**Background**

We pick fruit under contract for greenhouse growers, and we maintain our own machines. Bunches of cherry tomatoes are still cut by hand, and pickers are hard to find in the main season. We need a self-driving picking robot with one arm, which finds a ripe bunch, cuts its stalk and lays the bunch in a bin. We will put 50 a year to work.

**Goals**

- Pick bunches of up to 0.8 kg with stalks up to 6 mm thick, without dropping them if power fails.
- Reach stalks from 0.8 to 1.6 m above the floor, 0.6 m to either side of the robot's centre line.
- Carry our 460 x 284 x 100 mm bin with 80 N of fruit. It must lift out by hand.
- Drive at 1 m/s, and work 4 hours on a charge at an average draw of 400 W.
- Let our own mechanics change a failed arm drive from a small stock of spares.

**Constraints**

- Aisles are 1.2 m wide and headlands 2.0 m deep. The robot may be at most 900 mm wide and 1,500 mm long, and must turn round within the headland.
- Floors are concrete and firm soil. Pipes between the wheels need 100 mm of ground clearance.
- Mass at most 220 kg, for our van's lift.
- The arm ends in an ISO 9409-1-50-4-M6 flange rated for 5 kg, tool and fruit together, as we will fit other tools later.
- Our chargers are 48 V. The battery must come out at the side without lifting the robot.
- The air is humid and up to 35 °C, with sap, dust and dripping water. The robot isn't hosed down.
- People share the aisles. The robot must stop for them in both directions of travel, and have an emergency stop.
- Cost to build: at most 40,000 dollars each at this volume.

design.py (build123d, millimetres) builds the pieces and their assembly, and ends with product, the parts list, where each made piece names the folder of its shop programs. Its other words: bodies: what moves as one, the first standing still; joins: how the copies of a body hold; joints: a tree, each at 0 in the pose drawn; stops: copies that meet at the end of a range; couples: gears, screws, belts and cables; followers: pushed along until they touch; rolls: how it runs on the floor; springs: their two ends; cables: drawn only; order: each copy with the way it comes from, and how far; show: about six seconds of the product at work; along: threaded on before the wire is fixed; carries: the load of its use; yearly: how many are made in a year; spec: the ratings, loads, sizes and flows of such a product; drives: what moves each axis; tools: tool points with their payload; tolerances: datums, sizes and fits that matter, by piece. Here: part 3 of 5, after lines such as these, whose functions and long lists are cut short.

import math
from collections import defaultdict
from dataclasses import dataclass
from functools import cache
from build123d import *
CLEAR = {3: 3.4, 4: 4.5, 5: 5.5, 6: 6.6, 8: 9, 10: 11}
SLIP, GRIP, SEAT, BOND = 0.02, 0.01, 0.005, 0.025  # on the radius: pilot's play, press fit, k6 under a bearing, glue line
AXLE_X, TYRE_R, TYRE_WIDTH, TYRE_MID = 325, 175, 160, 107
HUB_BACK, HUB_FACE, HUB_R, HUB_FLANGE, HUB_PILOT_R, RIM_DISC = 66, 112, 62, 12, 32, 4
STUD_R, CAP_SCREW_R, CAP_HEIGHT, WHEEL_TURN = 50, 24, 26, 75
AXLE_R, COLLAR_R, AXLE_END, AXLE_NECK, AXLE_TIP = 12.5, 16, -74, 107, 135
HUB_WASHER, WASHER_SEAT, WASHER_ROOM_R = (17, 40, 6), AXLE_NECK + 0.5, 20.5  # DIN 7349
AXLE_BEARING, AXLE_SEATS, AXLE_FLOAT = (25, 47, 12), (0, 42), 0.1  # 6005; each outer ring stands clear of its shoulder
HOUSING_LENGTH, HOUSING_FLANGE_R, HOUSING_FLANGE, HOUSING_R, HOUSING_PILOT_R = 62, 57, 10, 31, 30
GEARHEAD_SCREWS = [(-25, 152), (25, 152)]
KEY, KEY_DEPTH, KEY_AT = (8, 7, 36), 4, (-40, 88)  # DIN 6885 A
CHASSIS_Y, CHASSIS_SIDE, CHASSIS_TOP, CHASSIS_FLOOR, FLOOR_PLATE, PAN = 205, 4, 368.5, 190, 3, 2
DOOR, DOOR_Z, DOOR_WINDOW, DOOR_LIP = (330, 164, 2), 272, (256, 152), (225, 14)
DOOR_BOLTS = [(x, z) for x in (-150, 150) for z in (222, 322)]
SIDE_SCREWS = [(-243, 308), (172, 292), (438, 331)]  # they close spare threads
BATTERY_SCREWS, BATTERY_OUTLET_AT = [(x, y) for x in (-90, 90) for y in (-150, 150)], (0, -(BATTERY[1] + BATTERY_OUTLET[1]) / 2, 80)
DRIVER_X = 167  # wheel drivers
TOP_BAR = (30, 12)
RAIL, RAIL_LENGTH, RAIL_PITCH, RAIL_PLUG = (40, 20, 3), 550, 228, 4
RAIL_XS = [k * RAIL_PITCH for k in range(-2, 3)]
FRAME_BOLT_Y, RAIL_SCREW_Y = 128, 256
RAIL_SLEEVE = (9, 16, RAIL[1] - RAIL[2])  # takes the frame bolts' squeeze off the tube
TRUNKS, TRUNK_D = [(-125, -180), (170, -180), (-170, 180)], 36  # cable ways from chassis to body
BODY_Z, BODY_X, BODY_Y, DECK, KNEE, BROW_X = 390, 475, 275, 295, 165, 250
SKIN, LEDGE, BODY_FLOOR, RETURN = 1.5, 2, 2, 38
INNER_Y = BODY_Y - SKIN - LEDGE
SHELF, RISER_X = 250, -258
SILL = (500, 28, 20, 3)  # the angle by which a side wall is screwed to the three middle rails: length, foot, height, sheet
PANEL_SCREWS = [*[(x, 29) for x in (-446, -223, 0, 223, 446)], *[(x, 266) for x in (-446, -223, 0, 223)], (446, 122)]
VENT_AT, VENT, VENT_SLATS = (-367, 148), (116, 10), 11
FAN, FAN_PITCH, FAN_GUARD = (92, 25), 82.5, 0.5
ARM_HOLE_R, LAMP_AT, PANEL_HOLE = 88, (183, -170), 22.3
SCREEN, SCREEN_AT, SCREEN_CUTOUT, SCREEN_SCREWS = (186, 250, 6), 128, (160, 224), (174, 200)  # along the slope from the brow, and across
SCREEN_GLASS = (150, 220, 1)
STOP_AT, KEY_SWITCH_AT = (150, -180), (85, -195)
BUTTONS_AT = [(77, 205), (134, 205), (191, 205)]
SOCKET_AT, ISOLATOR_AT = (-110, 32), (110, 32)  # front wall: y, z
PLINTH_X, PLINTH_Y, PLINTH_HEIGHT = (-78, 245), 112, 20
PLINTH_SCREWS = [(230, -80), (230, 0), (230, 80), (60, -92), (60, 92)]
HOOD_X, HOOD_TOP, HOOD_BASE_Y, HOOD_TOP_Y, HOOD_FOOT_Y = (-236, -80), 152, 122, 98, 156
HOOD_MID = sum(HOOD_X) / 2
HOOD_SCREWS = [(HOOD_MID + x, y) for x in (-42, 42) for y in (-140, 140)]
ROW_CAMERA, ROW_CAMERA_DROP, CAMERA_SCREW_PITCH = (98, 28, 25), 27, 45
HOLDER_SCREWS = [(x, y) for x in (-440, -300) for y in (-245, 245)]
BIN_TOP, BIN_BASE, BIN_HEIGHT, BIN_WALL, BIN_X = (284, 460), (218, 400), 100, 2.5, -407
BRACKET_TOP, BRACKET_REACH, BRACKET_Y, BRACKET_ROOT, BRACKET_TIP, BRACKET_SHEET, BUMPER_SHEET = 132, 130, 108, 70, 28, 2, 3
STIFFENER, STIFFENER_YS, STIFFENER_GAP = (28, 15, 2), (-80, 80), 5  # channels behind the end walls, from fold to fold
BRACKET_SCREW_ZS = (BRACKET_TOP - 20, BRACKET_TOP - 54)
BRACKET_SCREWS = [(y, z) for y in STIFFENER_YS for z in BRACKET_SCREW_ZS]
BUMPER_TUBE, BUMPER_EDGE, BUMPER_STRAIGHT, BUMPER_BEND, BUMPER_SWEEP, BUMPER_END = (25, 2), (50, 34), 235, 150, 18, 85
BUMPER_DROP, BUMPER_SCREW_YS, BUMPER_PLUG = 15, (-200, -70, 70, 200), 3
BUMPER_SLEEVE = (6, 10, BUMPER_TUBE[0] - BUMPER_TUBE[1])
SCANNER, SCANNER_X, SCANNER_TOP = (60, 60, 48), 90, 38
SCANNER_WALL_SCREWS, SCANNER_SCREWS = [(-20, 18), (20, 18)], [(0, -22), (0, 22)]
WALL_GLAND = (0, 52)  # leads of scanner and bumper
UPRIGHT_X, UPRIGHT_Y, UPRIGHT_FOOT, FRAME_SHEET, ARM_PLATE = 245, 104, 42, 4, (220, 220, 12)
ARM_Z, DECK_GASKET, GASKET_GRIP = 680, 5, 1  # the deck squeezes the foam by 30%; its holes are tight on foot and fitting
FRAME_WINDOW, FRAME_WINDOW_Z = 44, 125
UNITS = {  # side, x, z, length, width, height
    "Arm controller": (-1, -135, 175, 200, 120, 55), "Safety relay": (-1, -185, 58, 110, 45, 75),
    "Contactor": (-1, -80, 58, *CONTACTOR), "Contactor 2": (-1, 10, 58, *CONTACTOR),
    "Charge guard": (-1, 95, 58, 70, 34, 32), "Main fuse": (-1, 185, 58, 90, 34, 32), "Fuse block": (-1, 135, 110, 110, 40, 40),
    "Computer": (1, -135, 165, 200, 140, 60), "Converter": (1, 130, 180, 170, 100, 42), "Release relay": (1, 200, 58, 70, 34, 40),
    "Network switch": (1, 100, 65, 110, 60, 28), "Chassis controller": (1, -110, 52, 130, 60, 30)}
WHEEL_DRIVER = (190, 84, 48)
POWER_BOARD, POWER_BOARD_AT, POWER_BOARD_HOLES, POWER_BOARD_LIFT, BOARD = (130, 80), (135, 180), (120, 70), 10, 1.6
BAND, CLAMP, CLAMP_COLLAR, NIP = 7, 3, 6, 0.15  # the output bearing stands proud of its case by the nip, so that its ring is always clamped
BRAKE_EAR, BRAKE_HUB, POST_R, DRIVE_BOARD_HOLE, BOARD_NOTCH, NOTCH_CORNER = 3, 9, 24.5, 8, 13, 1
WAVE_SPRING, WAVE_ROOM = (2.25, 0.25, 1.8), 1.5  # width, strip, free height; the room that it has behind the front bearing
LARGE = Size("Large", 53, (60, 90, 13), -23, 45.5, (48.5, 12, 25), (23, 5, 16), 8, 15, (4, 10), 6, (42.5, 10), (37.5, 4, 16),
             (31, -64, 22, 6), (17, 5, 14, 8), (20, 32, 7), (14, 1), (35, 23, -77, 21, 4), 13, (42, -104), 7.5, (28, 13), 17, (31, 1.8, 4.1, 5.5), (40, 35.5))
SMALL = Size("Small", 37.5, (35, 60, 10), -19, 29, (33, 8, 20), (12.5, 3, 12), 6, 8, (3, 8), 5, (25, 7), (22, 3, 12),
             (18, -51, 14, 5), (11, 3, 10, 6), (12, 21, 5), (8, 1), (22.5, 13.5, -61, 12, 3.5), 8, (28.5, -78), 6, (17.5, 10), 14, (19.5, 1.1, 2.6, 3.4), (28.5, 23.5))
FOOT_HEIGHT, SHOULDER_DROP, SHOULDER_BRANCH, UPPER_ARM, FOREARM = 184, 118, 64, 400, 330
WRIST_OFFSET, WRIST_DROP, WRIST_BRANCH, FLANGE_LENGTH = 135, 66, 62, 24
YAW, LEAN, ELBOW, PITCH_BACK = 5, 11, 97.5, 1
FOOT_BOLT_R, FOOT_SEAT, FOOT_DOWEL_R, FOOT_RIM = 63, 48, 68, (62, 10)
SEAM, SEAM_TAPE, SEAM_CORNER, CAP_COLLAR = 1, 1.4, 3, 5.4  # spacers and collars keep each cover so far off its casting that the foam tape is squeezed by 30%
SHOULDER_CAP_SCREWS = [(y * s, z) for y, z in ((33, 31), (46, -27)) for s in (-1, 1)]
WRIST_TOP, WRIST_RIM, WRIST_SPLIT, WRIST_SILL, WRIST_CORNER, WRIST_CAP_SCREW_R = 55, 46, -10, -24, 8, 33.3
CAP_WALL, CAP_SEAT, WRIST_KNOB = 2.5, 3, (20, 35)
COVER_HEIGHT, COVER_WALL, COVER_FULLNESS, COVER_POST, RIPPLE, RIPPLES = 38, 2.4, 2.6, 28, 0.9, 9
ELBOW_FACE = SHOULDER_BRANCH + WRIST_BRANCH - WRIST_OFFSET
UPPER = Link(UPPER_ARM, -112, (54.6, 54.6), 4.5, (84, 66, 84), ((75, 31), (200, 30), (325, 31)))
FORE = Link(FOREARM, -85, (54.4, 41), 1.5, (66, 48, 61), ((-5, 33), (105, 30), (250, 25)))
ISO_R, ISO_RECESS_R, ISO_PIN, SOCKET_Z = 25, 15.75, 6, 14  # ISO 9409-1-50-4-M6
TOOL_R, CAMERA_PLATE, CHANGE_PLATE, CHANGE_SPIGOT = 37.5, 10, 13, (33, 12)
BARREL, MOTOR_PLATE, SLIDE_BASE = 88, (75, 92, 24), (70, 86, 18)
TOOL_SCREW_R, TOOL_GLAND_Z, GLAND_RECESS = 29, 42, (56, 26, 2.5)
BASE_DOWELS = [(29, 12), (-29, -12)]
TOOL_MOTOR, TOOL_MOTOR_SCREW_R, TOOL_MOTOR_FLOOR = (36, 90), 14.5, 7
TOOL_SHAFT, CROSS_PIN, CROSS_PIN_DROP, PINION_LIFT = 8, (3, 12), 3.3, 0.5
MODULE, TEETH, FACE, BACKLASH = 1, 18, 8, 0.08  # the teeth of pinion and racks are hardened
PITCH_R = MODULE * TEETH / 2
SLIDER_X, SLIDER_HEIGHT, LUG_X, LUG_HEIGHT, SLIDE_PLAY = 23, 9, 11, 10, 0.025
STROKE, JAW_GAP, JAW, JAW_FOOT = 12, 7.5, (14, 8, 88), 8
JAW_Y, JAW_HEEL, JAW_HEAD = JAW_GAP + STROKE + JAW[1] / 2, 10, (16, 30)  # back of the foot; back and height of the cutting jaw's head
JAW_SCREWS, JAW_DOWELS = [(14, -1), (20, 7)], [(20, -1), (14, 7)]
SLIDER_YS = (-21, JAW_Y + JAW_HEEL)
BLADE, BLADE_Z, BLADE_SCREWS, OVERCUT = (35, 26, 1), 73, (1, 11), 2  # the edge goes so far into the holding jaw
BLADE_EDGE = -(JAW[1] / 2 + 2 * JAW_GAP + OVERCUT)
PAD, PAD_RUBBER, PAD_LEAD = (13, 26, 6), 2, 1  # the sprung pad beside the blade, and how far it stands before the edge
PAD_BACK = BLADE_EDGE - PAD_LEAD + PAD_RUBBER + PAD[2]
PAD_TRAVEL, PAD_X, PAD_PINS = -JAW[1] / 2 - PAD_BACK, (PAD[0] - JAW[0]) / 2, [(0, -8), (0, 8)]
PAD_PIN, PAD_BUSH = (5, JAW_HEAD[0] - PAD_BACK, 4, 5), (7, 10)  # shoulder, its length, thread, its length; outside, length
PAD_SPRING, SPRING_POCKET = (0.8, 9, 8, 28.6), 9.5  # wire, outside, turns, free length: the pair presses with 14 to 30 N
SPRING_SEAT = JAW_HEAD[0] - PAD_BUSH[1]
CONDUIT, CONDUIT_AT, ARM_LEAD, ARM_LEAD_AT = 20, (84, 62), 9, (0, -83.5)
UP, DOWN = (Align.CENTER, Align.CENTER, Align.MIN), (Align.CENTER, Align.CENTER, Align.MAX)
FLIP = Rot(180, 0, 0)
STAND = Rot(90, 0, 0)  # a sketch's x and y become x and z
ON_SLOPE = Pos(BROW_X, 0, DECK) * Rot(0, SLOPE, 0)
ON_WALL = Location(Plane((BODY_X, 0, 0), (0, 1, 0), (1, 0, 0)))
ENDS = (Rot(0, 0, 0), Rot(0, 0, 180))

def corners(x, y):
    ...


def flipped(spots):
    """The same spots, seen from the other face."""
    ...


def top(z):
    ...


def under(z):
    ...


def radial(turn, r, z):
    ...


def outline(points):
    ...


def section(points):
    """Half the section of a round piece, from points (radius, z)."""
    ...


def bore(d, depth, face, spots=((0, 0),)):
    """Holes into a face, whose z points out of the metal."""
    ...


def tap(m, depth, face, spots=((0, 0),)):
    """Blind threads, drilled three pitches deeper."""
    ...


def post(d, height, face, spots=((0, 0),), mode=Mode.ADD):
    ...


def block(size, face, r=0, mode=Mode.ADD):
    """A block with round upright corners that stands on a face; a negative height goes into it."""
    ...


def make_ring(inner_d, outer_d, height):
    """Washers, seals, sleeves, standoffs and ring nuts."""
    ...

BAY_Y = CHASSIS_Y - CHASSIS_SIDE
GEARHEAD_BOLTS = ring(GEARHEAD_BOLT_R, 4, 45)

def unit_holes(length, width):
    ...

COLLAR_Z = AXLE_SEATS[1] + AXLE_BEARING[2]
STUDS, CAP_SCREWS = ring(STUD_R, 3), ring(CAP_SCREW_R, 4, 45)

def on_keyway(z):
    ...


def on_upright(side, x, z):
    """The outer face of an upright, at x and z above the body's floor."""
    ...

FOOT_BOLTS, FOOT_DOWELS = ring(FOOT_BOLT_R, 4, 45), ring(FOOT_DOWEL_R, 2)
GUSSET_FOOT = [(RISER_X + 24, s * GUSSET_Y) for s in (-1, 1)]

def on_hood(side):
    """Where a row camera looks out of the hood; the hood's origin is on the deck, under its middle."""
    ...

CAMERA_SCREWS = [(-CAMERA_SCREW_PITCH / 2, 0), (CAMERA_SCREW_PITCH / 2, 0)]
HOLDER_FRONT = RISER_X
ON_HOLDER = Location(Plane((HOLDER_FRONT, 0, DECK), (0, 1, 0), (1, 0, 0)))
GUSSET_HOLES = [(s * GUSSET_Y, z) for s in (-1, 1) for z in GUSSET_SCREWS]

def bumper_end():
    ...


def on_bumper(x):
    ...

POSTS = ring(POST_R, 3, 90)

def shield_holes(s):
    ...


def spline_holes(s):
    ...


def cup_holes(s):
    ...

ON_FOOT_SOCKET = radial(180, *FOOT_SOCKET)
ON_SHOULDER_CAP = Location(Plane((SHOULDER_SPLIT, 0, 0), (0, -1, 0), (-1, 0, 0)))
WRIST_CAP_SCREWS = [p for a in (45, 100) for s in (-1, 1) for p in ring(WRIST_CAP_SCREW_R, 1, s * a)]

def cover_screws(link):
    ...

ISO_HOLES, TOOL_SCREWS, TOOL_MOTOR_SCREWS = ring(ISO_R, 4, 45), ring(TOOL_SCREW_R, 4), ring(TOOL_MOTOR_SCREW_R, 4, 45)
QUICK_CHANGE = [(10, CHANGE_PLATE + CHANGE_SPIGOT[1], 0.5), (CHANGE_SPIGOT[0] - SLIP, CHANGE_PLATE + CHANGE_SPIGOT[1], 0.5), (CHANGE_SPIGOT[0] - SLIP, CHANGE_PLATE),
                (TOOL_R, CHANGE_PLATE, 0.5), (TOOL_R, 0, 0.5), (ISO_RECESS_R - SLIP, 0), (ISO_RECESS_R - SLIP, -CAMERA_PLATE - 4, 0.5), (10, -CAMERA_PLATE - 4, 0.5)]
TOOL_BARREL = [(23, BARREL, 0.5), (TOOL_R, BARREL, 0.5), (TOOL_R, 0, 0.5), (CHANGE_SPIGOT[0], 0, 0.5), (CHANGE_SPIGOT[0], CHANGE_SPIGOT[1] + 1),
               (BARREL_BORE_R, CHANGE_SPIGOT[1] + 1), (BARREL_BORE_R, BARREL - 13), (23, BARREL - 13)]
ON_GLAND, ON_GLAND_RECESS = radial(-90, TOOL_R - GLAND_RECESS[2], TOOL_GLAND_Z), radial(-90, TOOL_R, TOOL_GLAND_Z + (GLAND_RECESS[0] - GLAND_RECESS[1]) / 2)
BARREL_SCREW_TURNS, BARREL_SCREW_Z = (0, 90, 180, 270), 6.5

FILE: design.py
def make_quick_change_plate():
    high = CHANGE_PLATE + CHANGE_SPIGOT[1]
    with BuildPart() as p:
        revolve(section(QUICK_CHANGE), Axis.Z)
        bore(CLEAR[6], high, top(high), ISO_HOLES)
        bore(11, high - 5, top(high), ISO_HOLES)
        bore(ISO_PIN + 0.1, 7.5, under(0), [(ISO_R, 0)])
        for turn in BARREL_SCREW_TURNS:
            tap(4, 7, radial(turn, CHANGE_SPIGOT[0], CHANGE_PLATE + BARREL_SCREW_Z))
    return p.part


def make_tool_barrel():
    with BuildPart() as p:
        revolve(section(TOOL_BARREL), Axis.Z)
        tap(4, 8.5, top(BARREL), TOOL_SCREWS)
        for turn in BARREL_SCREW_TURNS:
            bore(CLEAR[4], 6, radial(turn, TOOL_R, BARREL_SCREW_Z))
        with BuildSketch(Plane(ON_GLAND_RECESS)):
            SlotOverall(*GLAND_RECESS[:2])
        extrude(amount=-GLAND_RECESS[2], mode=Mode.SUBTRACT)
        bore(8, 6, ON_GLAND)
    return p.part


def make_motor_plate():
    high = MOTOR_PLATE[2]
    with BuildPart() as p:
        block(MOTOR_PLATE, top(0), 26)
        bore(TOOL_MOTOR[0] + 2 * SLIP, high - TOOL_MOTOR_FLOOR, under(0))
        bore(21, high, top(high))
        bore(CLEAR[4], high, top(high), TOOL_SCREWS)
        bore(CLEAR[3], TOOL_MOTOR_FLOOR, top(high), TOOL_MOTOR_SCREWS)
        bore(6, 3.5, top(high), TOOL_MOTOR_SCREWS)
        bore(LARGE.dowel[0], LARGE.dowel[1] / 2 + 2.5, top(high), BASE_DOWELS)
    return p.part


def make_tool_motor():
    """Planetary gearmotor with brake, encoder and driver; z = 0 is its face."""
    (d, length), way = TOOL_MOTOR, TOOL_SHAFT / 2 + 0.05
    with BuildPart() as p:
        revolve(section([(0, -12), (way, -12), (way, 0), (d / 2, 0), (d / 2, -38), (d / 2 - 1, -38), (d / 2 - 1, -length, 1), (0, -length)]), Axis.Z)
        bore(3, 6, top(0), TOOL_MOTOR_SCREWS)
    return p.part


def make_tool_motor_shaft():
    """Its cross hole is reamed through the pinion's hub."""
    with BuildPart() as p:
        post(TOOL_SHAFT, 27.4, top(-11.9))
        bore(CROSS_PIN[0], TOOL_SHAFT, radial(0, TOOL_SHAFT / 2, TOOL_MOTOR_FLOOR + PINION_LIFT - CROSS_PIN_DROP))
    return p.part


PINION_HUB = (7, 6.5)
PINION_BLANK = [(TOOL_SHAFT / 2, FACE, 0.3), (PITCH_R + MODULE, FACE), (PITCH_R + MODULE, 0), (PINION_HUB[0], 0), (PINION_HUB[0], -PINION_HUB[1], 0.3),
                (TOOL_SHAFT / 2, -PINION_HUB[1], 0.3)]
ON_CROSS_PIN = radial(0, PINION_HUB[0], -CROSS_PIN_DROP)
PRESSURE = math.radians(20)


def gear_gap():
    """The gap between two involute teeth, lying on the x axis."""
    base, root, involute = PITCH_R * math.cos(PRESSURE), PITCH_R - 1.25 * MODULE, lambda a: math.tan(a) - a
    half = lambda r: (math.pi * MODULE + 2 * BACKLASH) / (4 * PITCH_R) - involute(PRESSURE) + involute(math.acos(min(base / r, 1)))
    radii = [base + (PITCH_R + 1.2 * MODULE - base) * k / 5 for k in range(6)]
    with BuildSketch() as gap:
        with BuildLine():
            flanks = [Spline(*[(r * math.cos(half(r)), s * r * math.sin(half(r))) for r in radii]) for s in (1, -1)]
            Polyline(flanks[0] @ 0, (root, 0.8 * root * half(base)), (root, -0.8 * root * half(base)), flanks[1] @ 0)
            Line(flanks[0] @ 1, flanks[1] @ 1)
        make_face()
    return gap.face()


def make_pinion():
    with BuildPart() as p:
        revolve(section(PINION_BLANK), Axis.Z)
        extrude([gear_gap().rotate(Axis.Z, 360 * (k + 0.5) / TEETH) for k in range(TEETH)], FACE, dir=(0, 0, 1), mode=Mode.SUBTRACT)
        bore(CROSS_PIN[0], 2 * PINION_HUB[0], ON_CROSS_PIN)
    return p.part


RACK_GAPS = [k * math.pi * MODULE for k in range(-4, 9)]
LUG, LUG_Y = (SLIDER_X - LUG_X, JAW[1] / 2 + JAW_HEEL), JAW_Y + (JAW_HEEL - JAW[1] / 2) / 2
LUG_MID, LUG_CORNER, SLIDEWAY_CORNER, PINION_ROOM = (SLIDER_X + LUG_X) / 2, 3, 3.5, 21
SLIDEWAY = (SLIDER_X - PITCH_R + MODULE + 2 * SLIDE_PLAY, SLIDER_YS[1] - SLIDER_YS[0] + STROKE + 2 * SLIDEWAY_CORNER, SLIDER_HEIGHT + 2 * SLIDE_PLAY)
ON_SLIDEWAY = Pos((SLIDER_X + PITCH_R - MODULE) / 2, (sum(SLIDER_YS) - STROKE) / 2)
LUG_SLOT, ON_LUG_SLOT = (LUG[0] + 2 * SLIDE_PLAY, LUG[1] + STROKE), Pos(LUG_MID, LUG_Y - STROKE / 2)
ON_LUG = Pos(0, JAW_Y, SLIDER_HEIGHT + LUG_HEIGHT)


def make_slider():
    """Rack with a lug for its jaw, standing open; the origin is on the pinion's axis."""
    tip, root, lean = PITCH_R - MODULE, PITCH_R + 1.25 * MODULE, math.tan(PRESSURE)
    half = lambda x: (math.pi * MODULE + 2 * BACKLASH) / 4 + (PITCH_R - x) * lean
    with BuildPart() as p:
        block((SLIDER_X - tip, SLIDER_YS[1] - SLIDER_YS[0], SLIDER_HEIGHT), Pos((SLIDER_X + tip) / 2, sum(SLIDER_YS) / 2, 0), 1)
        block((*LUG, LUG_HEIGHT), Pos(LUG_MID, LUG_Y, SLIDER_HEIGHT), LUG_CORNER)
        extrude([outline([(tip, y - half(tip)), (root, y - half(root)), (root, y + half(root)), (tip, y + half(tip))]) for y in RACK_GAPS],
                SLIDER_HEIGHT, dir=(0, 0, 1), mode=Mode.SUBTRACT)
        tap(3, 7, ON_LUG, JAW_SCREWS)
        bore(SMALL.dowel[0], SMALL.dowel[1] / 2 + 2.5, ON_LUG, JAW_DOWELS)
    return p.part


def make_slide_base():
    """Two greased slideways and the pinion's room; the ends of the slots stop the lugs."""
    high = SLIDE_BASE[2]
    with BuildPart() as p:
        block(SLIDE_BASE, top(0), 24)
        for end in ENDS:
            block(SLIDEWAY, end * ON_SLIDEWAY, SLIDEWAY_CORNER, Mode.SUBTRACT)
            block((*LUG_SLOT, high), end * ON_LUG_SLOT, LUG_CORNER, Mode.SUBTRACT)
        bore(PINION_ROOM, SLIDEWAY[2], under(0))
        bore(CLEAR[4], high, top(high), TOOL_SCREWS)
        bore(8, 4.5, top(high), TOOL_SCREWS)
        bore(LARGE.dowel[0] + SLIP, high, top(high), BASE_DOWELS)
    return p.part


def on_jaw(side):
    """A side face of a jaw at the middle of the blade; the jaw's inner face looks toward -y."""
    return Location(Plane((side * JAW[0] / 2, 0, BLADE_Z), (0, 1, 0), (side, 0, 0)))


def on_pad(y):
    """Across the pad's two pins, looking toward the cutting jaw's back."""
    return Location(Plane((PAD_X, y, BLADE_Z), (-1, 0, 0), (0, 1, 0)))


def behind_jaw(low, high, y):
    """Takes the back of a jaw away beyond y, between two heights."""
    block((4 * SLIDER_X, JAW_HEAD[0], high - low), Pos(0, y + JAW_HEAD[0] / 2, low), mode=Mode.SUBTRACT)


def jaw_blank(depth, *side):
    """A finger on a foot, as deep as its deepest part; side runs from its tip down the edge away from the foot."""
    w, t, length = JAW
    with BuildPart() as p:
        with BuildSketch(Plane.XZ.offset(t / 2)) as profile:
            Polygon((-w / 2, 0), (SLIDER_X + 1, 0), (SLIDER_X + 1, JAW_FOOT), (w / 2, JAW_FOOT), (w / 2, length), *side, align=None)
            fillet(profile.vertices().filter_by_position(Axis.Y, 1, length - 1).filter_by_position(Axis.X, -w / 2, w / 2), 3.5)
        extrude(amount=-t / 2 - depth)
        bore(CLEAR[3], JAW_FOOT, top(JAW_FOOT), JAW_SCREWS)
        bore(SMALL.dowel[0] + SLIP, JAW_FOOT, top(JAW_FOOT), JAW_DOWELS)
    return p.part


JAW_NECK = (JAW_FOOT + 4, JAW[2] - JAW_HEAD[1])


def cutting_blank():
    return jaw_blank(JAW_HEAD[0], (-JAW[0] / 2, JAW[2]))


def make_cutting_jaw():
    """Its head carries the blade, and guides the pad on two sprung pins."""
    with BuildPart() as p:
        add(cutting_blank())
        behind_jaw(0, JAW_NECK[0], JAW_HEEL)
        behind_jaw(*JAW_NECK, JAW[1] / 2)
        bore(3, JAW[0], on_jaw(1), [(y, 0) for y in BLADE_SCREWS])
        bore(PAD_BUSH[0], PAD_BUSH[1], on_pad(JAW_HEAD[0]), PAD_PINS)
        bore(SPRING_POCKET, SPRING_SEAT + JAW[1] / 2, on_pad(SPRING_SEAT), PAD_PINS)
    return p.part


GROOVE_ZS, TOOTH_XS, TOOTH = [BLADE_Z + z for z in (-9, -3, 3, 9)], range(-4, 7, 2), 0.6
BLADE_SLOT, JAW_CHIN = (2.5, OVERCUT + 1, -JAW[0] / 2 - 0.15), BLADE_Z - BLADE[1] / 2 - 4  # width, depth, x


def holding_blank():
    w, _, length = JAW
    return jaw_blank(JAW_HEEL, (-w / 2 - 4, length), (-w / 2 - 4, JAW_CHIN), (-w / 2, JAW_CHIN - 10))


def make_holding_jaw():
    """Its wider tip has a slot for the blade, grooves in which the stalk lies, and teeth across them that bite it."""
    w, t, length = JAW
    with BuildPart() as p:
        add(holding_blank())
        behind_jaw(JAW_NECK[0], length, t / 2)
        with BuildSketch(Plane.XZ.offset(t / 2)):
            with Locations((BLADE_SLOT[2], BLADE_Z + 2)):
                SlotOverall(BLADE[1] + 8, BLADE_SLOT[0], rotation=90)
        extrude(amount=-BLADE_SLOT[1], mode=Mode.SUBTRACT)
        extrude([Plane.YZ * outline([(-t / 2, z - TOOTH), (TOOTH - t / 2, z), (-t / 2, z + TOOTH)]) for z in GROOVE_ZS], w, both=True, mode=Mode.SUBTRACT)
        for x in TOOTH_XS:  # each runs out in the point of its cutter
            extrude(top(JAW_CHIN) * outline([(x - TOOTH, -t / 2), (x + TOOTH, -t / 2), (x, TOOTH - t / 2)]), length - JAW_CHIN, dir=(0, 0, 1), mode=Mode.SUBTRACT)
            with Locations(Pos(x, -t / 2, JAW_CHIN) * Rot(-90, 0, 0)):
                Cone(TOOTH, 0, TOOTH, align=UP, mode=Mode.SUBTRACT)
    return p.part


BEVEL = 20


def make_blade():
    back, t = BLADE_EDGE + BLADE[0], BLADE[2]
    with BuildPart() as p:
        extrude(STAND * outline([(BLADE_EDGE, 0), (back, 0), (back, t), (BLADE_EDGE + t / math.tan(math.radians(BEVEL)), t)]), BLADE[1] / 2, both=True)
        bore(CLEAR[3], t, top(t), [(x, 0) for x in BLADE_SCREWS])
    return p.part


def make_preload_plate():
    """Its rubber face pinches the stalk before the edge touches it, and then gives way while the blade goes through; z = 0 is its back."""
    with BuildPart() as p:
        block((*PAD[:2], -PAD[2]), top(0))
        bore(PAD_PIN[2], PAD[2], top(0), PAD_PINS)
    return p.part


def make_grip_pad():
    with BuildPart() as p:
        block((*PAD[:2], PAD_RUBBER), top(0), 1)
    return p.part


def make_pad_spring():
    wire, outside, *_ = PAD_SPRING
    return make_ring(outside - 2 * wire, outside, SPRING_SEAT - PAD_BACK)


# ---------------------------------------------------------------- where everything goes, and in what order

PLACES, BODIES, JOINS, SCREWS = defaultdict(list), defaultdict(list, base=[]), [], {}
OUT, IN = (0, 0, 1), (0, 0, -1)
HEADS = {"ISO4762": "Cap screw", "ISO7380": "Button screw", "ISO4017": "Hexagon bolt"}


def point(place, *at):
    return [round(v, 3) for v in (place * Pos(*at or (0, 0, 0))).position]


def direction(place, way=OUT):
    return [round(v, 6) for v in (place * Pos(*way)).position - place.position]


def each(face, spots):
    return [face * Pos(*spot) for spot in spots]


def join(kind, copies, *others):
    JOINS.extend([copy, other, kind] for copy in ([copies] if isinstance(copies, str) else copies) for other in others)


class Bench:
    """Puts copies in their places, and keeps the steps in which that is done. Ways are in the copy's own coordinates."""

    def __init__(self, body="base"):
        self.body, self.steps = body, []

    def unit(self, parts, way=OUT, travel=60):
        """Several parts in one step, each as (piece, place, body)."""
        names = []
        for piece, place, body in parts:
            PLACES[piece].append(place)
            names.append(f"{piece}-{len(PLACES[piece])}")
            BODIES[body or self.body].append(names[-1])
        self.steps.append({"put": names, "from": direction(parts[0][1], way), "travel": travel} if self.steps else {"put": names})
        return names

    def put(self, piece, place, way=OUT, travel=60, body=None):
        return self.unit([(piece, place, body)], way, travel)[0]

    def many(self, piece, places, way=OUT, travel=30, body=None):
        return self.unit([(piece, place, body) for place in places], way, travel)

    def screws(self, m, length, face, spots=((0, 0),), kind="ISO4762", body=None, travel=None, locked=False):
        piece = f"{HEADS[kind]} M{m}x{length}" + " with thread lock" * locked
        SCREWS[piece] = (kind, m, length)
        return self.many(piece, each(face, spots), OUT, travel or length + 2, body)

    def then(self, *moves):
        """Continues the last step's way out by moves in the product's coordinates."""
        step = self.steps.pop()
        self.steps.append({"put": step["put"], "path": [[round(v * step["travel"], 3) for v in step["from"]], *map(list, moves)]})

    def clinch(self, m, face, spots, sheet, thick=SKIN):
        """Nuts pressed into the back of a sheet, whose outer face is given."""
        join("press", self.many(f"Clinch nut M{m}", [place * under(-thick) for place in each(face, spots)], OUT, 8), sheet)

    def bearing(self, name, place, inner, outer, way, travel=60):
        return self.unit([(f"{name} inner ring", place, inner), (f"{name} outer ring", place, outer)], way, travel)

    def add(self, name, bench, way=OUT, travel=200):
        self.steps += [{"group": name, "steps": bench.steps}, {"put": ["@" + name], "from": list(way), "travel": travel}]


JOINTS, COUPLES, DRIVES, STOPS, SPRINGS, FOLLOWERS = [], [], [], [], [], []
HERE, ON_BODY = Pos(0, 0, 0), top(BODY_Z)
WHEELS = {f"{end} {side} wheel": Location(Plane((x, s * CHASSIS_Y, TYRE_R), (-s, 0, 0), (0, s, 0)))
          for end, x in (("rear", -AXLE_X), ("front", AXLE_X)) for side, s in (("right", -1), ("left", 1))}
ON_DRIVERS = [Pos(x, 0, CHASSIS_FLOOR + FLOOR_PLATE) * Rot(0, 0, math.copysign(90, x)) for x in (-DRIVER_X, DRIVER_X)]
ON_BAY, ON_FRAME = top(CHASSIS_FLOOR + FLOOR_PLATE), top(BODY_Z + BODY_FLOOR)
ON_UNIT = {name: ON_FRAME * on_upright(*unit[:3]) for name, unit in UNITS.items()}
ON_POWER_BOARD = ON_FRAME * on_upright(-1, *POWER_BOARD_AT)
ON_HOOD = Pos(HOOD_MID, 0, BODY_Z + DECK)


def on_side(s):
    """The outer face of a side panel."""
    return ON_BODY * Pos(0, s * BODY_Y, 0) * STAND * (HERE if s < 0 else Rot(0, 180, 0))


def lay_chassis(line):
    floor = line.put("Chassis floor", top(CHASSIS_FLOOR))
    for place in ON_DRIVERS:
        line.clinch(4, place, unit_holes(*WHEEL_DRIVER[:2]), floor, FLOOR_PLATE)
    pans = [line.put("Front pan", HERE, (1, 0, 0)), line.put("Rear pan", HERE, (-1, 0, 0))]
    sides = [line.put("Chassis side", Pos(0, y, 0) * STAND, way) for y, way in ((-BAY_Y, OUT), (CHASSIS_Y, IN))]
    for end, side in zip(ENDS, sides):
        join("weld", line.many("Weld nut", [place * FLIP for place in each(end * Pos(0, -BAY_Y, 0) * STAND, DOOR_BOLTS)]), side)
    bars = line.many("Top bar", [Pos(x, 0, CHASSIS_TOP - TOP_BAR[1] / 2) for x in RAIL_XS[1:-1]])
    join("weld", [floor, *pans, *bars], *sides)
    join("weld", pans, floor)
    for s in (-1, 1):
        line.screws(4, 6, Pos(0, s * CHASSIS_Y, 0) * STAND * (HERE if s < 0 else Rot(0, 180, 0)), [(-s * x, z) for x, z in SIDE_SCREWS], "ISO7380")
    for name, axis in WHEELS.items():
        turned = axis * Rot(0, 0, WHEEL_TURN)
        motor = line.unit([("Wheel motor", axis, None), ("Wheel motor shaft", turned, name)], IN, 6)
        line.then((0, 0, 270))
        unit = Bench(name)
        housing = unit.put("Axle housing", axis, body="base")
        inner = unit.bearing("Axle bearing", turned * top(AXLE_SEATS[0]), name, "base", IN)
        unit.put("Axle spacer", turned * top(AXLE_BEARING[2]))
        outer = unit.bearing("Axle bearing", turned * top(AXLE_SEATS[1]), name, "base", OUT)
        seal = unit.put("Axle seal", axis * top(COLLAR_Z + 1), body="base")
        axle = unit.put("Axle", turned, OUT, 150)
        keys = unit.many("Key", [turned * on_keyway(z) for z in KEY_AT])
        join("press", seal, housing)
        join("press", [inner[0], outer[0], *keys], axle)
        line.add(name + " axle", unit, direction(axis), 100)
        line.screws(8, 25, axis * top(HOUSING_FLANGE), GEARHEAD_BOLTS, locked=True)
        line.screws(5, 12, axis, GEARHEAD_SCREWS, "ISO7380", locked=True)
        line.put("Axle washer", turned * under(AXLE_END - 2), body=name, travel=CHASSIS_Y + AXLE_END - 4)
        line.then((0, 0, 220))
        line.screws(8, 20, turned * under(AXLE_END - 6), body=name, travel=CHASSIS_Y + AXLE_END, locked=True)
        line.then((0, 0, 220))
        hub = Bench(name)
        hub.put("Wheel hub", turned)
        hub.screws(10, 30, turned * under(HUB_FACE - HUB_FLANGE), flipped(STUDS), locked=True)
        line.add(name + " hub", hub, direction(axis), 80)
        line.put("Hub washer", turned * top(WASHER_SEAT), body=name)
        line.put("Hub nut", turned * top(WASHER_SEAT + HUB_WASHER[2]), body=name)
        line.put("Hub cap", turned * top(HUB_FACE + 5), body=name)
        line.screws(3, 25, turned * top(HUB_FACE + CAP_HEIGHT), CAP_SCREWS, "ISO7380", name, locked=True)
        JOINTS.append({"name": name, "type": "hinge", "on": "base", "moves": name, "at": point(axis), "axis": [0, 1, 0]})
        DRIVES.append({"joint": name, "by": motor, "rated": 55, "peak": 80, "speed": 330, "brake": True})
    for place in ON_DRIVERS:
        line.put("Wheel driver", place, travel=10)
        line.then((-math.copysign(30, place.position.X), 0, 0), (0, 0, 220))
        line.screws(4, 8, place * top(2), unit_holes(*WHEEL_DRIVER[:2]), travel=200)
    cover = Bench()
    sheet = cover.put("Chassis cover", top(CHASSIS_TOP))
    join("press", cover.many("Cover grommet", each(top(CHASSIS_TOP + SKIN), TRUNKS)), sheet)
    line.add("chassis cover", cover, OUT, 80)
    for name, axis in WHEELS.items():
        turned = axis * Rot(0, 0, WHEEL_TURN)
        line.unit([(piece, turned * top(TYRE_MID), name) for piece in ("Rim", "Tyre")], OUT, 150)
        line.many("Wheel nut", each(turned * top(HUB_FACE + RIM_DISC), STUDS), body=name)

def lay_battery(line):
    """It goes into the finished robot, and comes out the same way: between the tyres and under the skirt."""
    line.put("Battery", ON_BAY, (0, -1, 0), 600)
    line.screws(6, 12, under(CHASSIS_FLOOR), BATTERY_SCREWS, locked=True)
    for end in ENDS:
        face = end * Pos(0, -CHASSIS_Y, 0) * STAND
        line.put("Battery door", face * Pos(0, DOOR_Z), travel=8)
        line.then((0, 0, -DOOR[1]))
        line.screws(8, 12, face * top(DOOR[2]), DOOR_BOLTS, "ISO4017")


def lay_frame(line):
    """Rails, floor, inner frame and electronics."""
    rail_z = BODY_Z - RAIL[1] / 2
    tray = Bench()
    floor = tray.put("Body floor", ON_BODY)
    for k, x in enumerate(RAIL_XS, 1):
        cross = Bench()
        rail = cross.put("Rail", Pos(x, 0, rail_z))
        join("crimp", cross.many("Rivet nut", each(ON_BODY, [(x, -RAIL_SCREW_Y), (x, RAIL_SCREW_Y)])), rail)
        if x in RAIL_XS[1:-1]:
            cross.many("Rail sleeve", each(top(BODY_Z - RAIL_SLEEVE[2]), [(x, -FRAME_BOLT_Y), (x, FRAME_BOLT_Y)]))
        for end in ENDS:
            join("press", cross.put("Rail plug", Pos(x, 0, rail_z) * end * Pos(0, -RAIL_LENGTH / 2, 0) * STAND, travel=30), rail)
        tray.add(f"rail {k}", cross, IN, 30)
    join("press", tray.many("Grommet", each(ON_FRAME, TRUNKS)), floor)
    line.add("floor", tray, OUT, 30)
    frame = Bench()
    plate = frame.put("Arm plate", top(ARM_Z))
    uprights = [frame.put(piece, ON_FRAME, IN) for piece in ("Near upright", "Far upright")]
    crosses = [frame.put("Cross plate", ON_FRAME * end * Plane.YZ.offset(UPRIGHT_Y - FRAME_SHEET).location, OUT, 160) for end in ENDS]
    join("weld", uprights + crosses, plate)
    join("weld", crosses, *uprights)
    join("press", frame.many("Foot dowel", each(top(ARM_Z - 10), FOOT_DOWELS)), plate)
    for s, upright in zip((-1, 1), uprights):
        join("press", frame.put("Frame grommet", ON_FRAME * on_upright(s, 0, FRAME_WINDOW_Z), travel=10), upright)
    frame.put("Conduit fitting", Pos(*CONDUIT_AT, ARM_Z), travel=20)
    join("press", frame.put("Lead grommet", Pos(*ARM_LEAD_AT, ARM_Z), travel=20), plate)
    join("glue", frame.put("Deck gasket", top(ARM_Z), travel=30), plate)
    line.add("inner frame", frame, OUT, 30)
    line.screws(8, 40, ON_FRAME * top(FRAME_SHEET), [(x, y) for x in RAIL_XS[1:-1] for y in (-FRAME_BOLT_Y, FRAME_BOLT_Y)], locked=True)
    for name, place in ON_UNIT.items():
        line.put(name.removesuffix(" 2"), place, travel=180)
        line.screws(4, 6, place * top(2), unit_holes(*UNITS[name][3:5]))
    line.many(f"Spacer {POWER_BOARD_LIFT}", each(ON_POWER_BOARD, corners(*POWER_BOARD_HOLES)))
    line.put("Power board", ON_POWER_BOARD * top(POWER_BOARD_LIFT), travel=180)
    line.screws(3, 6, ON_POWER_BOARD * top(POWER_BOARD_LIFT + BOARD), corners(*POWER_BOARD_HOLES))


def lay_shell(line):
    """The welded skin with its controls, which comes down over the frame."""
    shell = Bench()
    deck, roof = shell.put("Deck", ON_BODY), ON_BODY * top(DECK)
    shell.clinch(4, roof, [*HOOD_SCREWS, *GUSSET_FOOT], deck)
    shell.clinch(4, ON_BODY * top(SHELF), HOLDER_SCREWS, deck)
    shell.then((60, 0, 0), (0, 0, -SHELF))
    for name, s, y, frame_y in (("near", -1, -INNER_Y, -INNER_Y - LEDGE), ("far", 1, INNER_Y + LEDGE, BODY_Y)):
        side = Bench()
        ledge = side.put("Panel ledge", ON_BODY * Pos(0, y, 0) * STAND)
        side.clinch(4, on_side(s), [(-s * x, z) for x, z in PANEL_SCREWS], ledge, SKIN + LEDGE)
        join("weld", [deck, side.put("Side frame", ON_BODY * Pos(0, frame_y, 0) * STAND, (0, 0, -s))], ledge)
        join("weld", side.put("Sill", ON_FRAME * ENDS[s < 0], (0, -1, 0), 40), ledge)
        shell.add(name + " side", side, (0, s, 0), 60)
    for piece, place in [(piece, ON_BODY * end * ON_WALL * Pos(y, 0, -SKIN)) for piece, end in zip(("Wall stiffener", "Rear wall stiffener"), ENDS) for y in STIFFENER_YS]:
        rib = Bench()
        channel = rib.put(piece, place)
        rib.clinch(6, place, [(0, z) for z in BRACKET_SCREW_ZS], channel, STIFFENER[2])
        shell.add(channel.lower(), rib, direction(place, IN), 60)
        join("weld", channel, deck)
    join("press", shell.put("Cover grommet", roof * Pos(HOOD_MID, 0), travel=10), deck)
    join("press", shell.many("Standoff", each(roof * top(-SKIN), PLINTH_SCREWS), IN), deck)
    for end in ENDS:
        shell.clinch(4, ON_BODY * end * ON_WALL, SCANNER_WALL_SCREWS, deck)
        join("press", shell.put("Wall grommet", ON_BODY * end * ON_WALL * Pos(*WALL_GLAND), travel=10), deck)
    screen = ON_BODY * ON_SLOPE * Pos(SCREEN_AT, 0)
    shell.unit([("Touchscreen", screen, None), ("Touchscreen glass", screen * top(SCREEN[2] - SCREEN_GLASS[2]), None)])
    shell.screws(3, 6, screen * under(-SKIN), corners(*SCREEN_SCREWS))
    lamp = roof * Pos(*LAMP_AT)
    shell.unit([("Signal lamp", lamp, None), ("Signal lamp dome", lamp * top(26), None)])
    shell.put("Ring nut", lamp * under(-SKIN))
    for piece, place in CONTROLS.items():
        shell.put(piece, place)
        shell.put("Ring nut", place * under(-SKIN))
    line.add("shell", shell, OUT, 320)
    for end in ENDS:
        line.screws(6, 16, end * ON_FRAME * top(SKIN), [(RAIL_XS[-1], y) for y in (-RAIL_SCREW_Y, RAIL_SCREW_Y)], "ISO7380", travel=85, locked=True)
        line.then(direction(end, (-45, 0, 0)), (0, -2 * BODY_Y, 0))
        line.screws(6, 16, end * ON_FRAME * top(SILL[3]), [(x, RAIL_SCREW_Y) for x in RAIL_XS[1:-1]], "ISO7380", travel=85, locked=True)
        line.then(direction(end, (0, 60, 0)))
    line.put("Deck cover", roof, OUT, 30)
    line.screws(4, 8, roof * top(PLINTH_HEIGHT), PLINTH_SCREWS)


CONTROLS = {"Emergency stop button": ON_BODY * ON_SLOPE * Pos(*STOP_AT), "Key switch": ON_BODY * ON_SLOPE * Pos(*KEY_SWITCH_AT),
            **{f"{colour} button": ON_BODY * ON_SLOPE * Pos(*at) for colour, at in zip(("Green", "Amber", "Red"), BUTTONS_AT)},
            "Charge socket": ON_BODY * ON_WALL * Pos(*SOCKET_AT), "Isolator": ON_BODY * ON_WALL * Pos(*ISOLATOR_AT)}


def lay_ends(line):
    """Scanner and bumper, front and rear."""
    for name, end in zip(("front", "rear"), ENDS):
        wall, base = ON_BODY * end * ON_WALL * top(BRACKET_SHEET), ON_BODY * end * Pos(BODY_X, 0, 0)
        line.put("Scanner bracket", base, (1, 0, 0))
        line.screws(4, 6, wall, SCANNER_WALL_SCREWS)
        line.put("Laser scanner", base * Pos(SCANNER_X, 0, SCANNER_TOP), (1, 0, 0), 80)
        line.screws(3, 6, base * Pos(SCANNER_X, 0, SCANNER_TOP + BRACKET_SHEET), SCANNER_SCREWS)
        box = Bench()
        bracket = box.put("Bumper bracket", base * top(BRACKET_TOP))
        for y, way in ((BUMPER_SHEET - BRACKET_Y, OUT), (BRACKET_Y, IN)):
            join("weld", box.put("Bumper cheek", base * Pos(0, y, BRACKET_TOP) * STAND, way), bracket)
        line.add(name + " bumper bracket", box, direction(base, (1, 0, 0)), 60)
        line.screws(6, 12, wall * top(BUMPER_SHEET - BRACKET_SHEET), BRACKET_SCREWS, travel=30, locked=True)
        line.then((0, 0, -BRACKET_TOP))
        bumper = base * Pos(BRACKET_REACH + BUMPER_TUBE[0] / 2, 0, BRACKET_TOP - BUMPER_DROP)
        tube = Bench()
        rod = tube.put("Bumper tube", bumper)
        for side in (HERE, FLIP):
            join("press", tube.put("Bumper plug", bumper * side * bumper_end().location, travel=30), rod)
        tube.many("Bumper sleeve", each(bumper * on_bumper(BUMPER_SLEEVE[2] - BUMPER_TUBE[0] / 2), [(y, 0) for y in BUMPER_SCREW_YS]))
        line.add(name + " bumper", tube, direction(bumper, (1, 0, 0)), 60)
        line.put("Safety edge", bumper, (1, 0, 0))
        line.screws(5, 35, bumper * on_bumper(-BUMPER_TUBE[0] / 2 - BUMPER_SHEET), [(y, 0) for y in BUMPER_SCREW_YS[1:-1]], "ISO7380", locked=True)
        line.screws(5, 35, bumper * on_bumper(-BUMPER_TUBE[0] / 2), [(y, 0) for y in BUMPER_SCREW_YS[::3]], "ISO7380", locked=True)


def lay_top(line):
    """Bin holder, camera hood and side panels."""
    roof = ON_BODY * top(DECK)
    holder = Bench()
    floor = holder.put("Holder floor", ON_BODY)
    join("weld", holder.put("Holder wall", ON_BODY, (-1, 0, 0), 340), floor)
    holder.clinch(4, ON_BODY * ON_HOLDER, GUSSET_HOLES, floor)
    line.add("bin holder", holder, OUT, 100)
    line.screws(4, 6, ON_BODY * top(SHELF + SKIN), HOLDER_SCREWS, "ISO7380")
    line.many("Holder bracket", each(roof, [(HOLDER_FRONT, y) for _, y in GUSSET_FOOT]))
    line.screws(4, 6, roof * top(2), GUSSET_FOOT)
    line.screws(4, 6, ON_BODY * ON_HOLDER * top(2), GUSSET_HOLES)
    hood = Bench()
    skin = hood.put("Camera hood", ON_HOOD)
    join("weld", hood.put("Camera bridge", ON_HOOD, IN, 160), skin)
    for end in ENDS:
        join("weld", hood.put("Hood end", ON_HOOD * end * Plane.YZ.offset((HOOD_X[1] - HOOD_X[0]) / 2 - SKIN).location), skin)
    for side in (-1, 1):
        back = ON_HOOD * on_hood(side) * top(1 - ROW_CAMERA[2])
        hood.put("Row camera", back, OUT, 30)
        hood.screws(3, 6, back * under(-SKIN), CAMERA_SCREWS)
    line.add("camera hood", hood, OUT, 30)
    line.screws(4, 6, roof * top(SKIN), HOOD_SCREWS)
    for name, s in (("near", -1), ("far", 1)):
        panel, face = Bench(), on_side(s)
        vent = face * Pos(-s * VENT_AT[0], VENT_AT[1])
        panel.put("Side panel", ON_BODY * Pos(0, BODY_Y if s > 0 else SKIN - BODY_Y, 0) * STAND)
        panel.put("Vent", vent)
        panel.put("Fan", vent * (under(-SKIN) if s < 0 else top(-SKIN - FAN[1])), (0, 0, -s))  # one blows in, the other out
        panel.put("Fan guard", vent * under(-SKIN - FAN[1]))
        panel.screws(4, 35, vent * under(-SKIN - FAN[1] - FAN_GUARD), corners(FAN_PITCH, FAN_PITCH), "ISO7380")
        line.add(name + " panel", panel, (0, s, 0), 50)
        line.screws(4, 6, face, [(-s * x, z) for x, z in PANEL_SCREWS], "ISO7380")
    join("rests", line.put("Bin", ON_BODY * Pos(BIN_X, 0, SHELF + SKIN), OUT, 170), floor)


# The arm's frames. A cartridge's own frame has z toward its output; "turned" is that of the link which it drives.
ON_ELBOW = lambda branch: Location(Plane((0, 0, branch), (0, 0, -1), (-1, 0, 0)))  # an elbow casting, from the output that carries it
SHOULDER_AT = top(ARM_Z + FOOT_HEIGHT + SHOULDER_DROP) * Rot(0, 0, 90 + YAW)
J1 = SHOULDER_AT * under(-SHOULDER_DROP)
J1_TURNED = top(ARM_Z + FOOT_HEIGHT) * FLIP
J2_TURNED = SHOULDER_AT * ON_ELBOW(SHOULDER_BRANCH).inverse()
J2 = J2_TURNED * Rot(0, 0, 180 - LEAN)
J3 = J2 * Pos(UPPER_ARM, 0, 0) * Rot(0, 0, 180)
J3_TURNED = J3 * Rot(0, 0, ELBOW - 180)
FOREARM_AT = J3_TURNED * FLIP * top(-ELBOW_FACE)
J4 = FOREARM_AT * Pos(FOREARM, 0, 0) * Rot(0, 0, 180)
J4_TURNED = J4 * Rot(0, 0, ELBOW - LEAN + 90 + PITCH_BACK)
WRIST_1_AT = J4_TURNED * ON_ELBOW(WRIST_BRANCH)
J5 = WRIST_1_AT * under(-WRIST_DROP)
J5_TURNED = J5 * Rot(0, 0, -90)
WRIST_2_AT = J5_TURNED * ON_ELBOW(WRIST_BRANCH)
J6 = WRIST_2_AT * under(-WRIST_DROP)
TOOL_AT = J6 * Rot(0, 0, 180)
AXES = {  # size, frame, turned frame, body of the case, body of the output, whether the case moves, range, speed
    "J1 base": (LARGE, J1, J1_TURNED, "shoulder", "base", True, [-360, 360], 150),
    "J2 shoulder": (LARGE, J2, J2_TURNED, "upper arm", "shoulder", True, [-180 - LEAN, 180 - LEAN], 150),
    "J3 elbow": (LARGE, J3, J3_TURNED, "upper arm", "forearm", False, [-160 - ELBOW, 160 - ELBOW], 180),
    "J4 wrist 1": (SMALL, J4, J4_TURNED, "forearm", "wrist 1", False, [-360, 360], 180),
    "J5 wrist 2": (SMALL, J5, J5_TURNED, "wrist 1", "wrist 2", False, [-360, 360], 180),
    "J6 wrist 3": (SMALL, J6, TOOL_AT, "wrist 2", "tool", False, [-360, 360], 180)}
RATIO = 101  # the circular spline is the output of a 100:1 gear
# Rated and peak. Large: 1.5 N m x 101 x 0.75, within the gear's 140 N m average. Small: the gear's own; J4 works between the two with 5 kg at full stretch.
TORQUES = {"Large": (113, 157), "Small": (10, 36)}


def lay_joint(arm, name, band):
    """Builds a cartridge, and screws it into its casting."""
    s, at, turned, fixed, output, case_moves, span, speed = AXES[name]
    n, rotor, unit = s.name + " ", name + " rotor", Bench(fixed)
    case = unit.put(n + "joint case", at)
    stator = unit.put(n + "stator", at, IN)
    spindle = Bench(rotor)
    shaft = spindle.put(n + "motor shaft", at)
    magnets = spindle.put(n + "rotor", at, IN, 70)
    rear = spindle.bearing(n + "shaft bearing", at * top(s.rear_bearing), rotor, fixed, IN)
    unit.add(name + " motor shaft", spindle, direction(at, IN), 100)
    shield = unit.put(n + "end shield", at, IN)
    bush = unit.put(n + "lead bush", at * Pos(-s.lead[0], 0, s.shield_back - 0.5), IN, 15)
    unit.screws(3, 12, at * under(s.shield_back), flipped(shield_holes(s)), locked=True)
    cup = unit.put(n + "flexspline", at, OUT, 70)
    seal = unit.put(n + "shaft seal", at * top(s.cup[1] + 0.5), OUT, 70)
    unit.screws(*s.cup_screws[1:3], at * top(s.cup[1] + s.cup[3]), cup_holes(s), locked=True)
    pins = unit.many(n + "dowel", each(at * top(s.cup[1] - s.dowel[1] / 2), s.cup_dowels), OUT, 70)
    wave = unit.put(n + "wave generator", at, body=rotor)
    front = unit.bearing(n + "shaft bearing", at * top(s.front_bearing), rotor, output, OUT, 30)
    unit.put(n + "wave spring", at * top(s.front_bearing + s.bearing[2] + WAVE_ROOM / 2), travel=30, body=output)
    gear = Bench(output)
    hub = gear.put(n + "output hub", turned)
    tube = gear.put(n + "central tube", turned, OUT, 140)
    liner = gear.put(n + "tube liner", turned, OUT, 140)
    spline = gear.put(n + "circular spline", turned, IN, 120)
    gear.screws(*s.spline_screws[1:], turned * under(s.hub_foot - s.spline[1]), spline_holes(s), locked=True)
    gear.bearing(n + "crossed roller bearing", at, output, fixed, OUT, 30)
    gear.put(n + "inner clamp ring", turned, travel=15)
    dowel = gear.put(n + "dowel", turned * Pos(s.link_screws[0], 0, -s.dowel[1] / 2), travel=15)
    unit.add(name + " output", gear, direction(at), 140)
    clamp = unit.put(n + "outer clamp ring", at, travel=15)
    unit.screws(3, 10, at * top(CLAMP - BAND), s.clamp_holes, locked=True)
    clock = unit.put("Small dowel", at * Pos(*s.clock_hole[0], s.head - SMALL.dowel[1] / 2), IN, 10)
    lip = unit.put(n + "output seal", at * top(0.5 - BAND), travel=15)
    _, disc = unit.unit([(n + "brake", at, fixed), (n + "brake disc", at, rotor)], IN, 30)
    motor_ring = unit.put(n + "motor encoder ring", at, IN, 20, rotor)
    output_ring = unit.put(n + "output encoder ring", at, IN, 20, output)
    unit.many(f"Spacer {s.spacer}", [place * under(s.shield_back - BRAKE_EAR) for place in each(at, POSTS)])
    unit.put("Read head", at * top(s.reader), IN, 20)
    board = unit.put("Drive board" if s is LARGE else "Wrist drive board", at * under(s.board), travel=20)
    grip = unit.put(n + "cable sleeve", at * under(s.board + 1), travel=20)
    unit.screws(3, 10, at * under(s.board - BOARD), flipped(POSTS))
    arm.add(name + " cartridge", unit, direction(at), 150)
    arm.screws(3, s.ring_screws[2], at * top(CLAMP - BAND), s.ring_holes, body=fixed, locked=True)
    for kind, a, b in (("glue", stator, case), ("glue", tube, hub), ("glue", liner, tube), ("glue", output_ring, tube),
                       *[("glue", part, shaft) for part in (magnets, wave, disc, motor_ring)],
                       ("press", rear[0], shaft), ("press", front[0], shaft), ("glue", rear[1], shield), ("press", dowel, hub), ("press", [*pins, clock], case),
                       ("press", seal, cup), ("press", lip, clamp), ("press", bush, shield), ("press", grip, board),
                       ("press", arm.put(band, at, travel=15, body=fixed), clamp)):
        join(kind, a, b)
    parent, child = (output, fixed) if case_moves else (fixed, output)
    JOINTS.append({"name": name, "type": "hinge", "on": parent, "moves": child, "at": point(at), "axis": direction(at, IN if case_moves else OUT), "range": span})
    JOINTS.append({"name": rotor, "type": "hinge", "on": fixed, "moves": rotor, "at": point(at), "axis": direction(at)})
    COUPLES.append({"follows": rotor, "drive": name, "ratio": RATIO, "between": [wave, cup if case_moves else spline], "unit": True})
    DRIVES.append({"joint": name, "by": [stator, magnets], "rated": TORQUES[s.name][0], "peak": TORQUES[s.name][1], "speed": speed, "brake": True})


def lay_link(arm, name, piece, place):
    """Screws a link onto a joint's output."""
    s, _, turned, _, output, *_ = AXES[name]
    arm.put(piece, place, body=output)
    arm.steps[-1].update({"from": direction(turned), "travel": 30})
    arm.screws(*s.link_screws[1:], turned * top(s.link_flange), s.link_holes, body=output, locked=True)


def lay_arm(line):
    arm = Bench()
    arm.put("Upper arm", J2, body="upper arm")
    lay_joint(arm, "J2 shoulder", "Large blue band")
    lay_joint(arm, "J3 elbow", "Large blue band")
    lay_link(arm, "J2 shoulder", "Shoulder", SHOULDER_AT)
    lay_joint(arm, "J1 base", "Large blue band")
    lay_link(arm, "J1 base", "Foot", top(ARM_Z))
    arm.put("Arm socket", top(ARM_Z) * ON_FOOT_SOCKET, travel=25)
    lay_link(arm, "J3 elbow", "Forearm", FOREARM_AT)
    lay_joint(arm, "J4 wrist 1", "Small white band")
    lay_link(arm, "J4 wrist 1", "Wrist housing", WRIST_1_AT)
    lay_joint(arm, "J5 wrist 2", "Small white band")
    lay_link(arm, "J5 wrist 2", "Wrist housing", WRIST_2_AT)
    lay_joint(arm, "J6 wrist 3", "Small blue band")
    lay_link(arm, "J6 wrist 3", "Tool flange", TOOL_AT)
    arm.put("Tool socket", TOOL_AT * radial(180, TOOL_R, SOCKET_Z), travel=15, body="tool")
    join("glue", arm.put("Shoulder cap seal", SHOULDER_AT, (-0.8, 0, 0.6), body="shoulder"), "Shoulder-1")
    arm.put("Shoulder cap", SHOULDER_AT, (-0.96, 0, 0.28), body="shoulder")
    arm.screws(3, 8, SHOULDER_AT * ON_SHOULDER_CAP * top(CAP_SEAT), SHOULDER_CAP_SCREWS, body="shoulder")
    for k, (body, at) in enumerate((("wrist 1", WRIST_1_AT), ("wrist 2", WRIST_2_AT)), 1):
        join("glue", arm.put("Wrist cap seal", at, (-0.8, 0, 0.6), 40, body), f"Wrist housing-{k}")
        cap = arm.put("Wrist cap", at, (-0.8, 0, 0.6), 40, body)
        arm.screws(3, 8, at * top(WRIST_RIM + CAP_SEAT), WRIST_CAP_SCREWS, body=body, travel=50)
    join("glue", arm.put("Wrist knob", WRIST_2_AT * top(WRIST_TOP), travel=20, body="wrist 2"), cap)
    for body, link, at in (("upper arm", UPPER, J2), ("forearm", FORE, FOREARM_AT)):
        rim = at * under(link.rim)
        arm.many(f"Spacer {COVER_POST}", each(rim, cover_screws(link)), body=body)
        join("glue", arm.put(body.capitalize() + " cover seal", rim, body=body), body.capitalize() + "-1")
        arm.put(body.capitalize() + " cover", rim * top(SEAM), body=body)
        arm.screws(3, 8, rim * top(COVER_POST + COVER_WALL), cover_screws(link), "ISO7380", body)
    line.add("arm", arm, OUT, 60)
    for x, y in FOOT_BOLTS:
        line.screws(8, 60, Pos(x, y, ARM_Z + FOOT_SEAT), travel=115, locked=True)
        line.then((3 * x, 3 * y, 0))
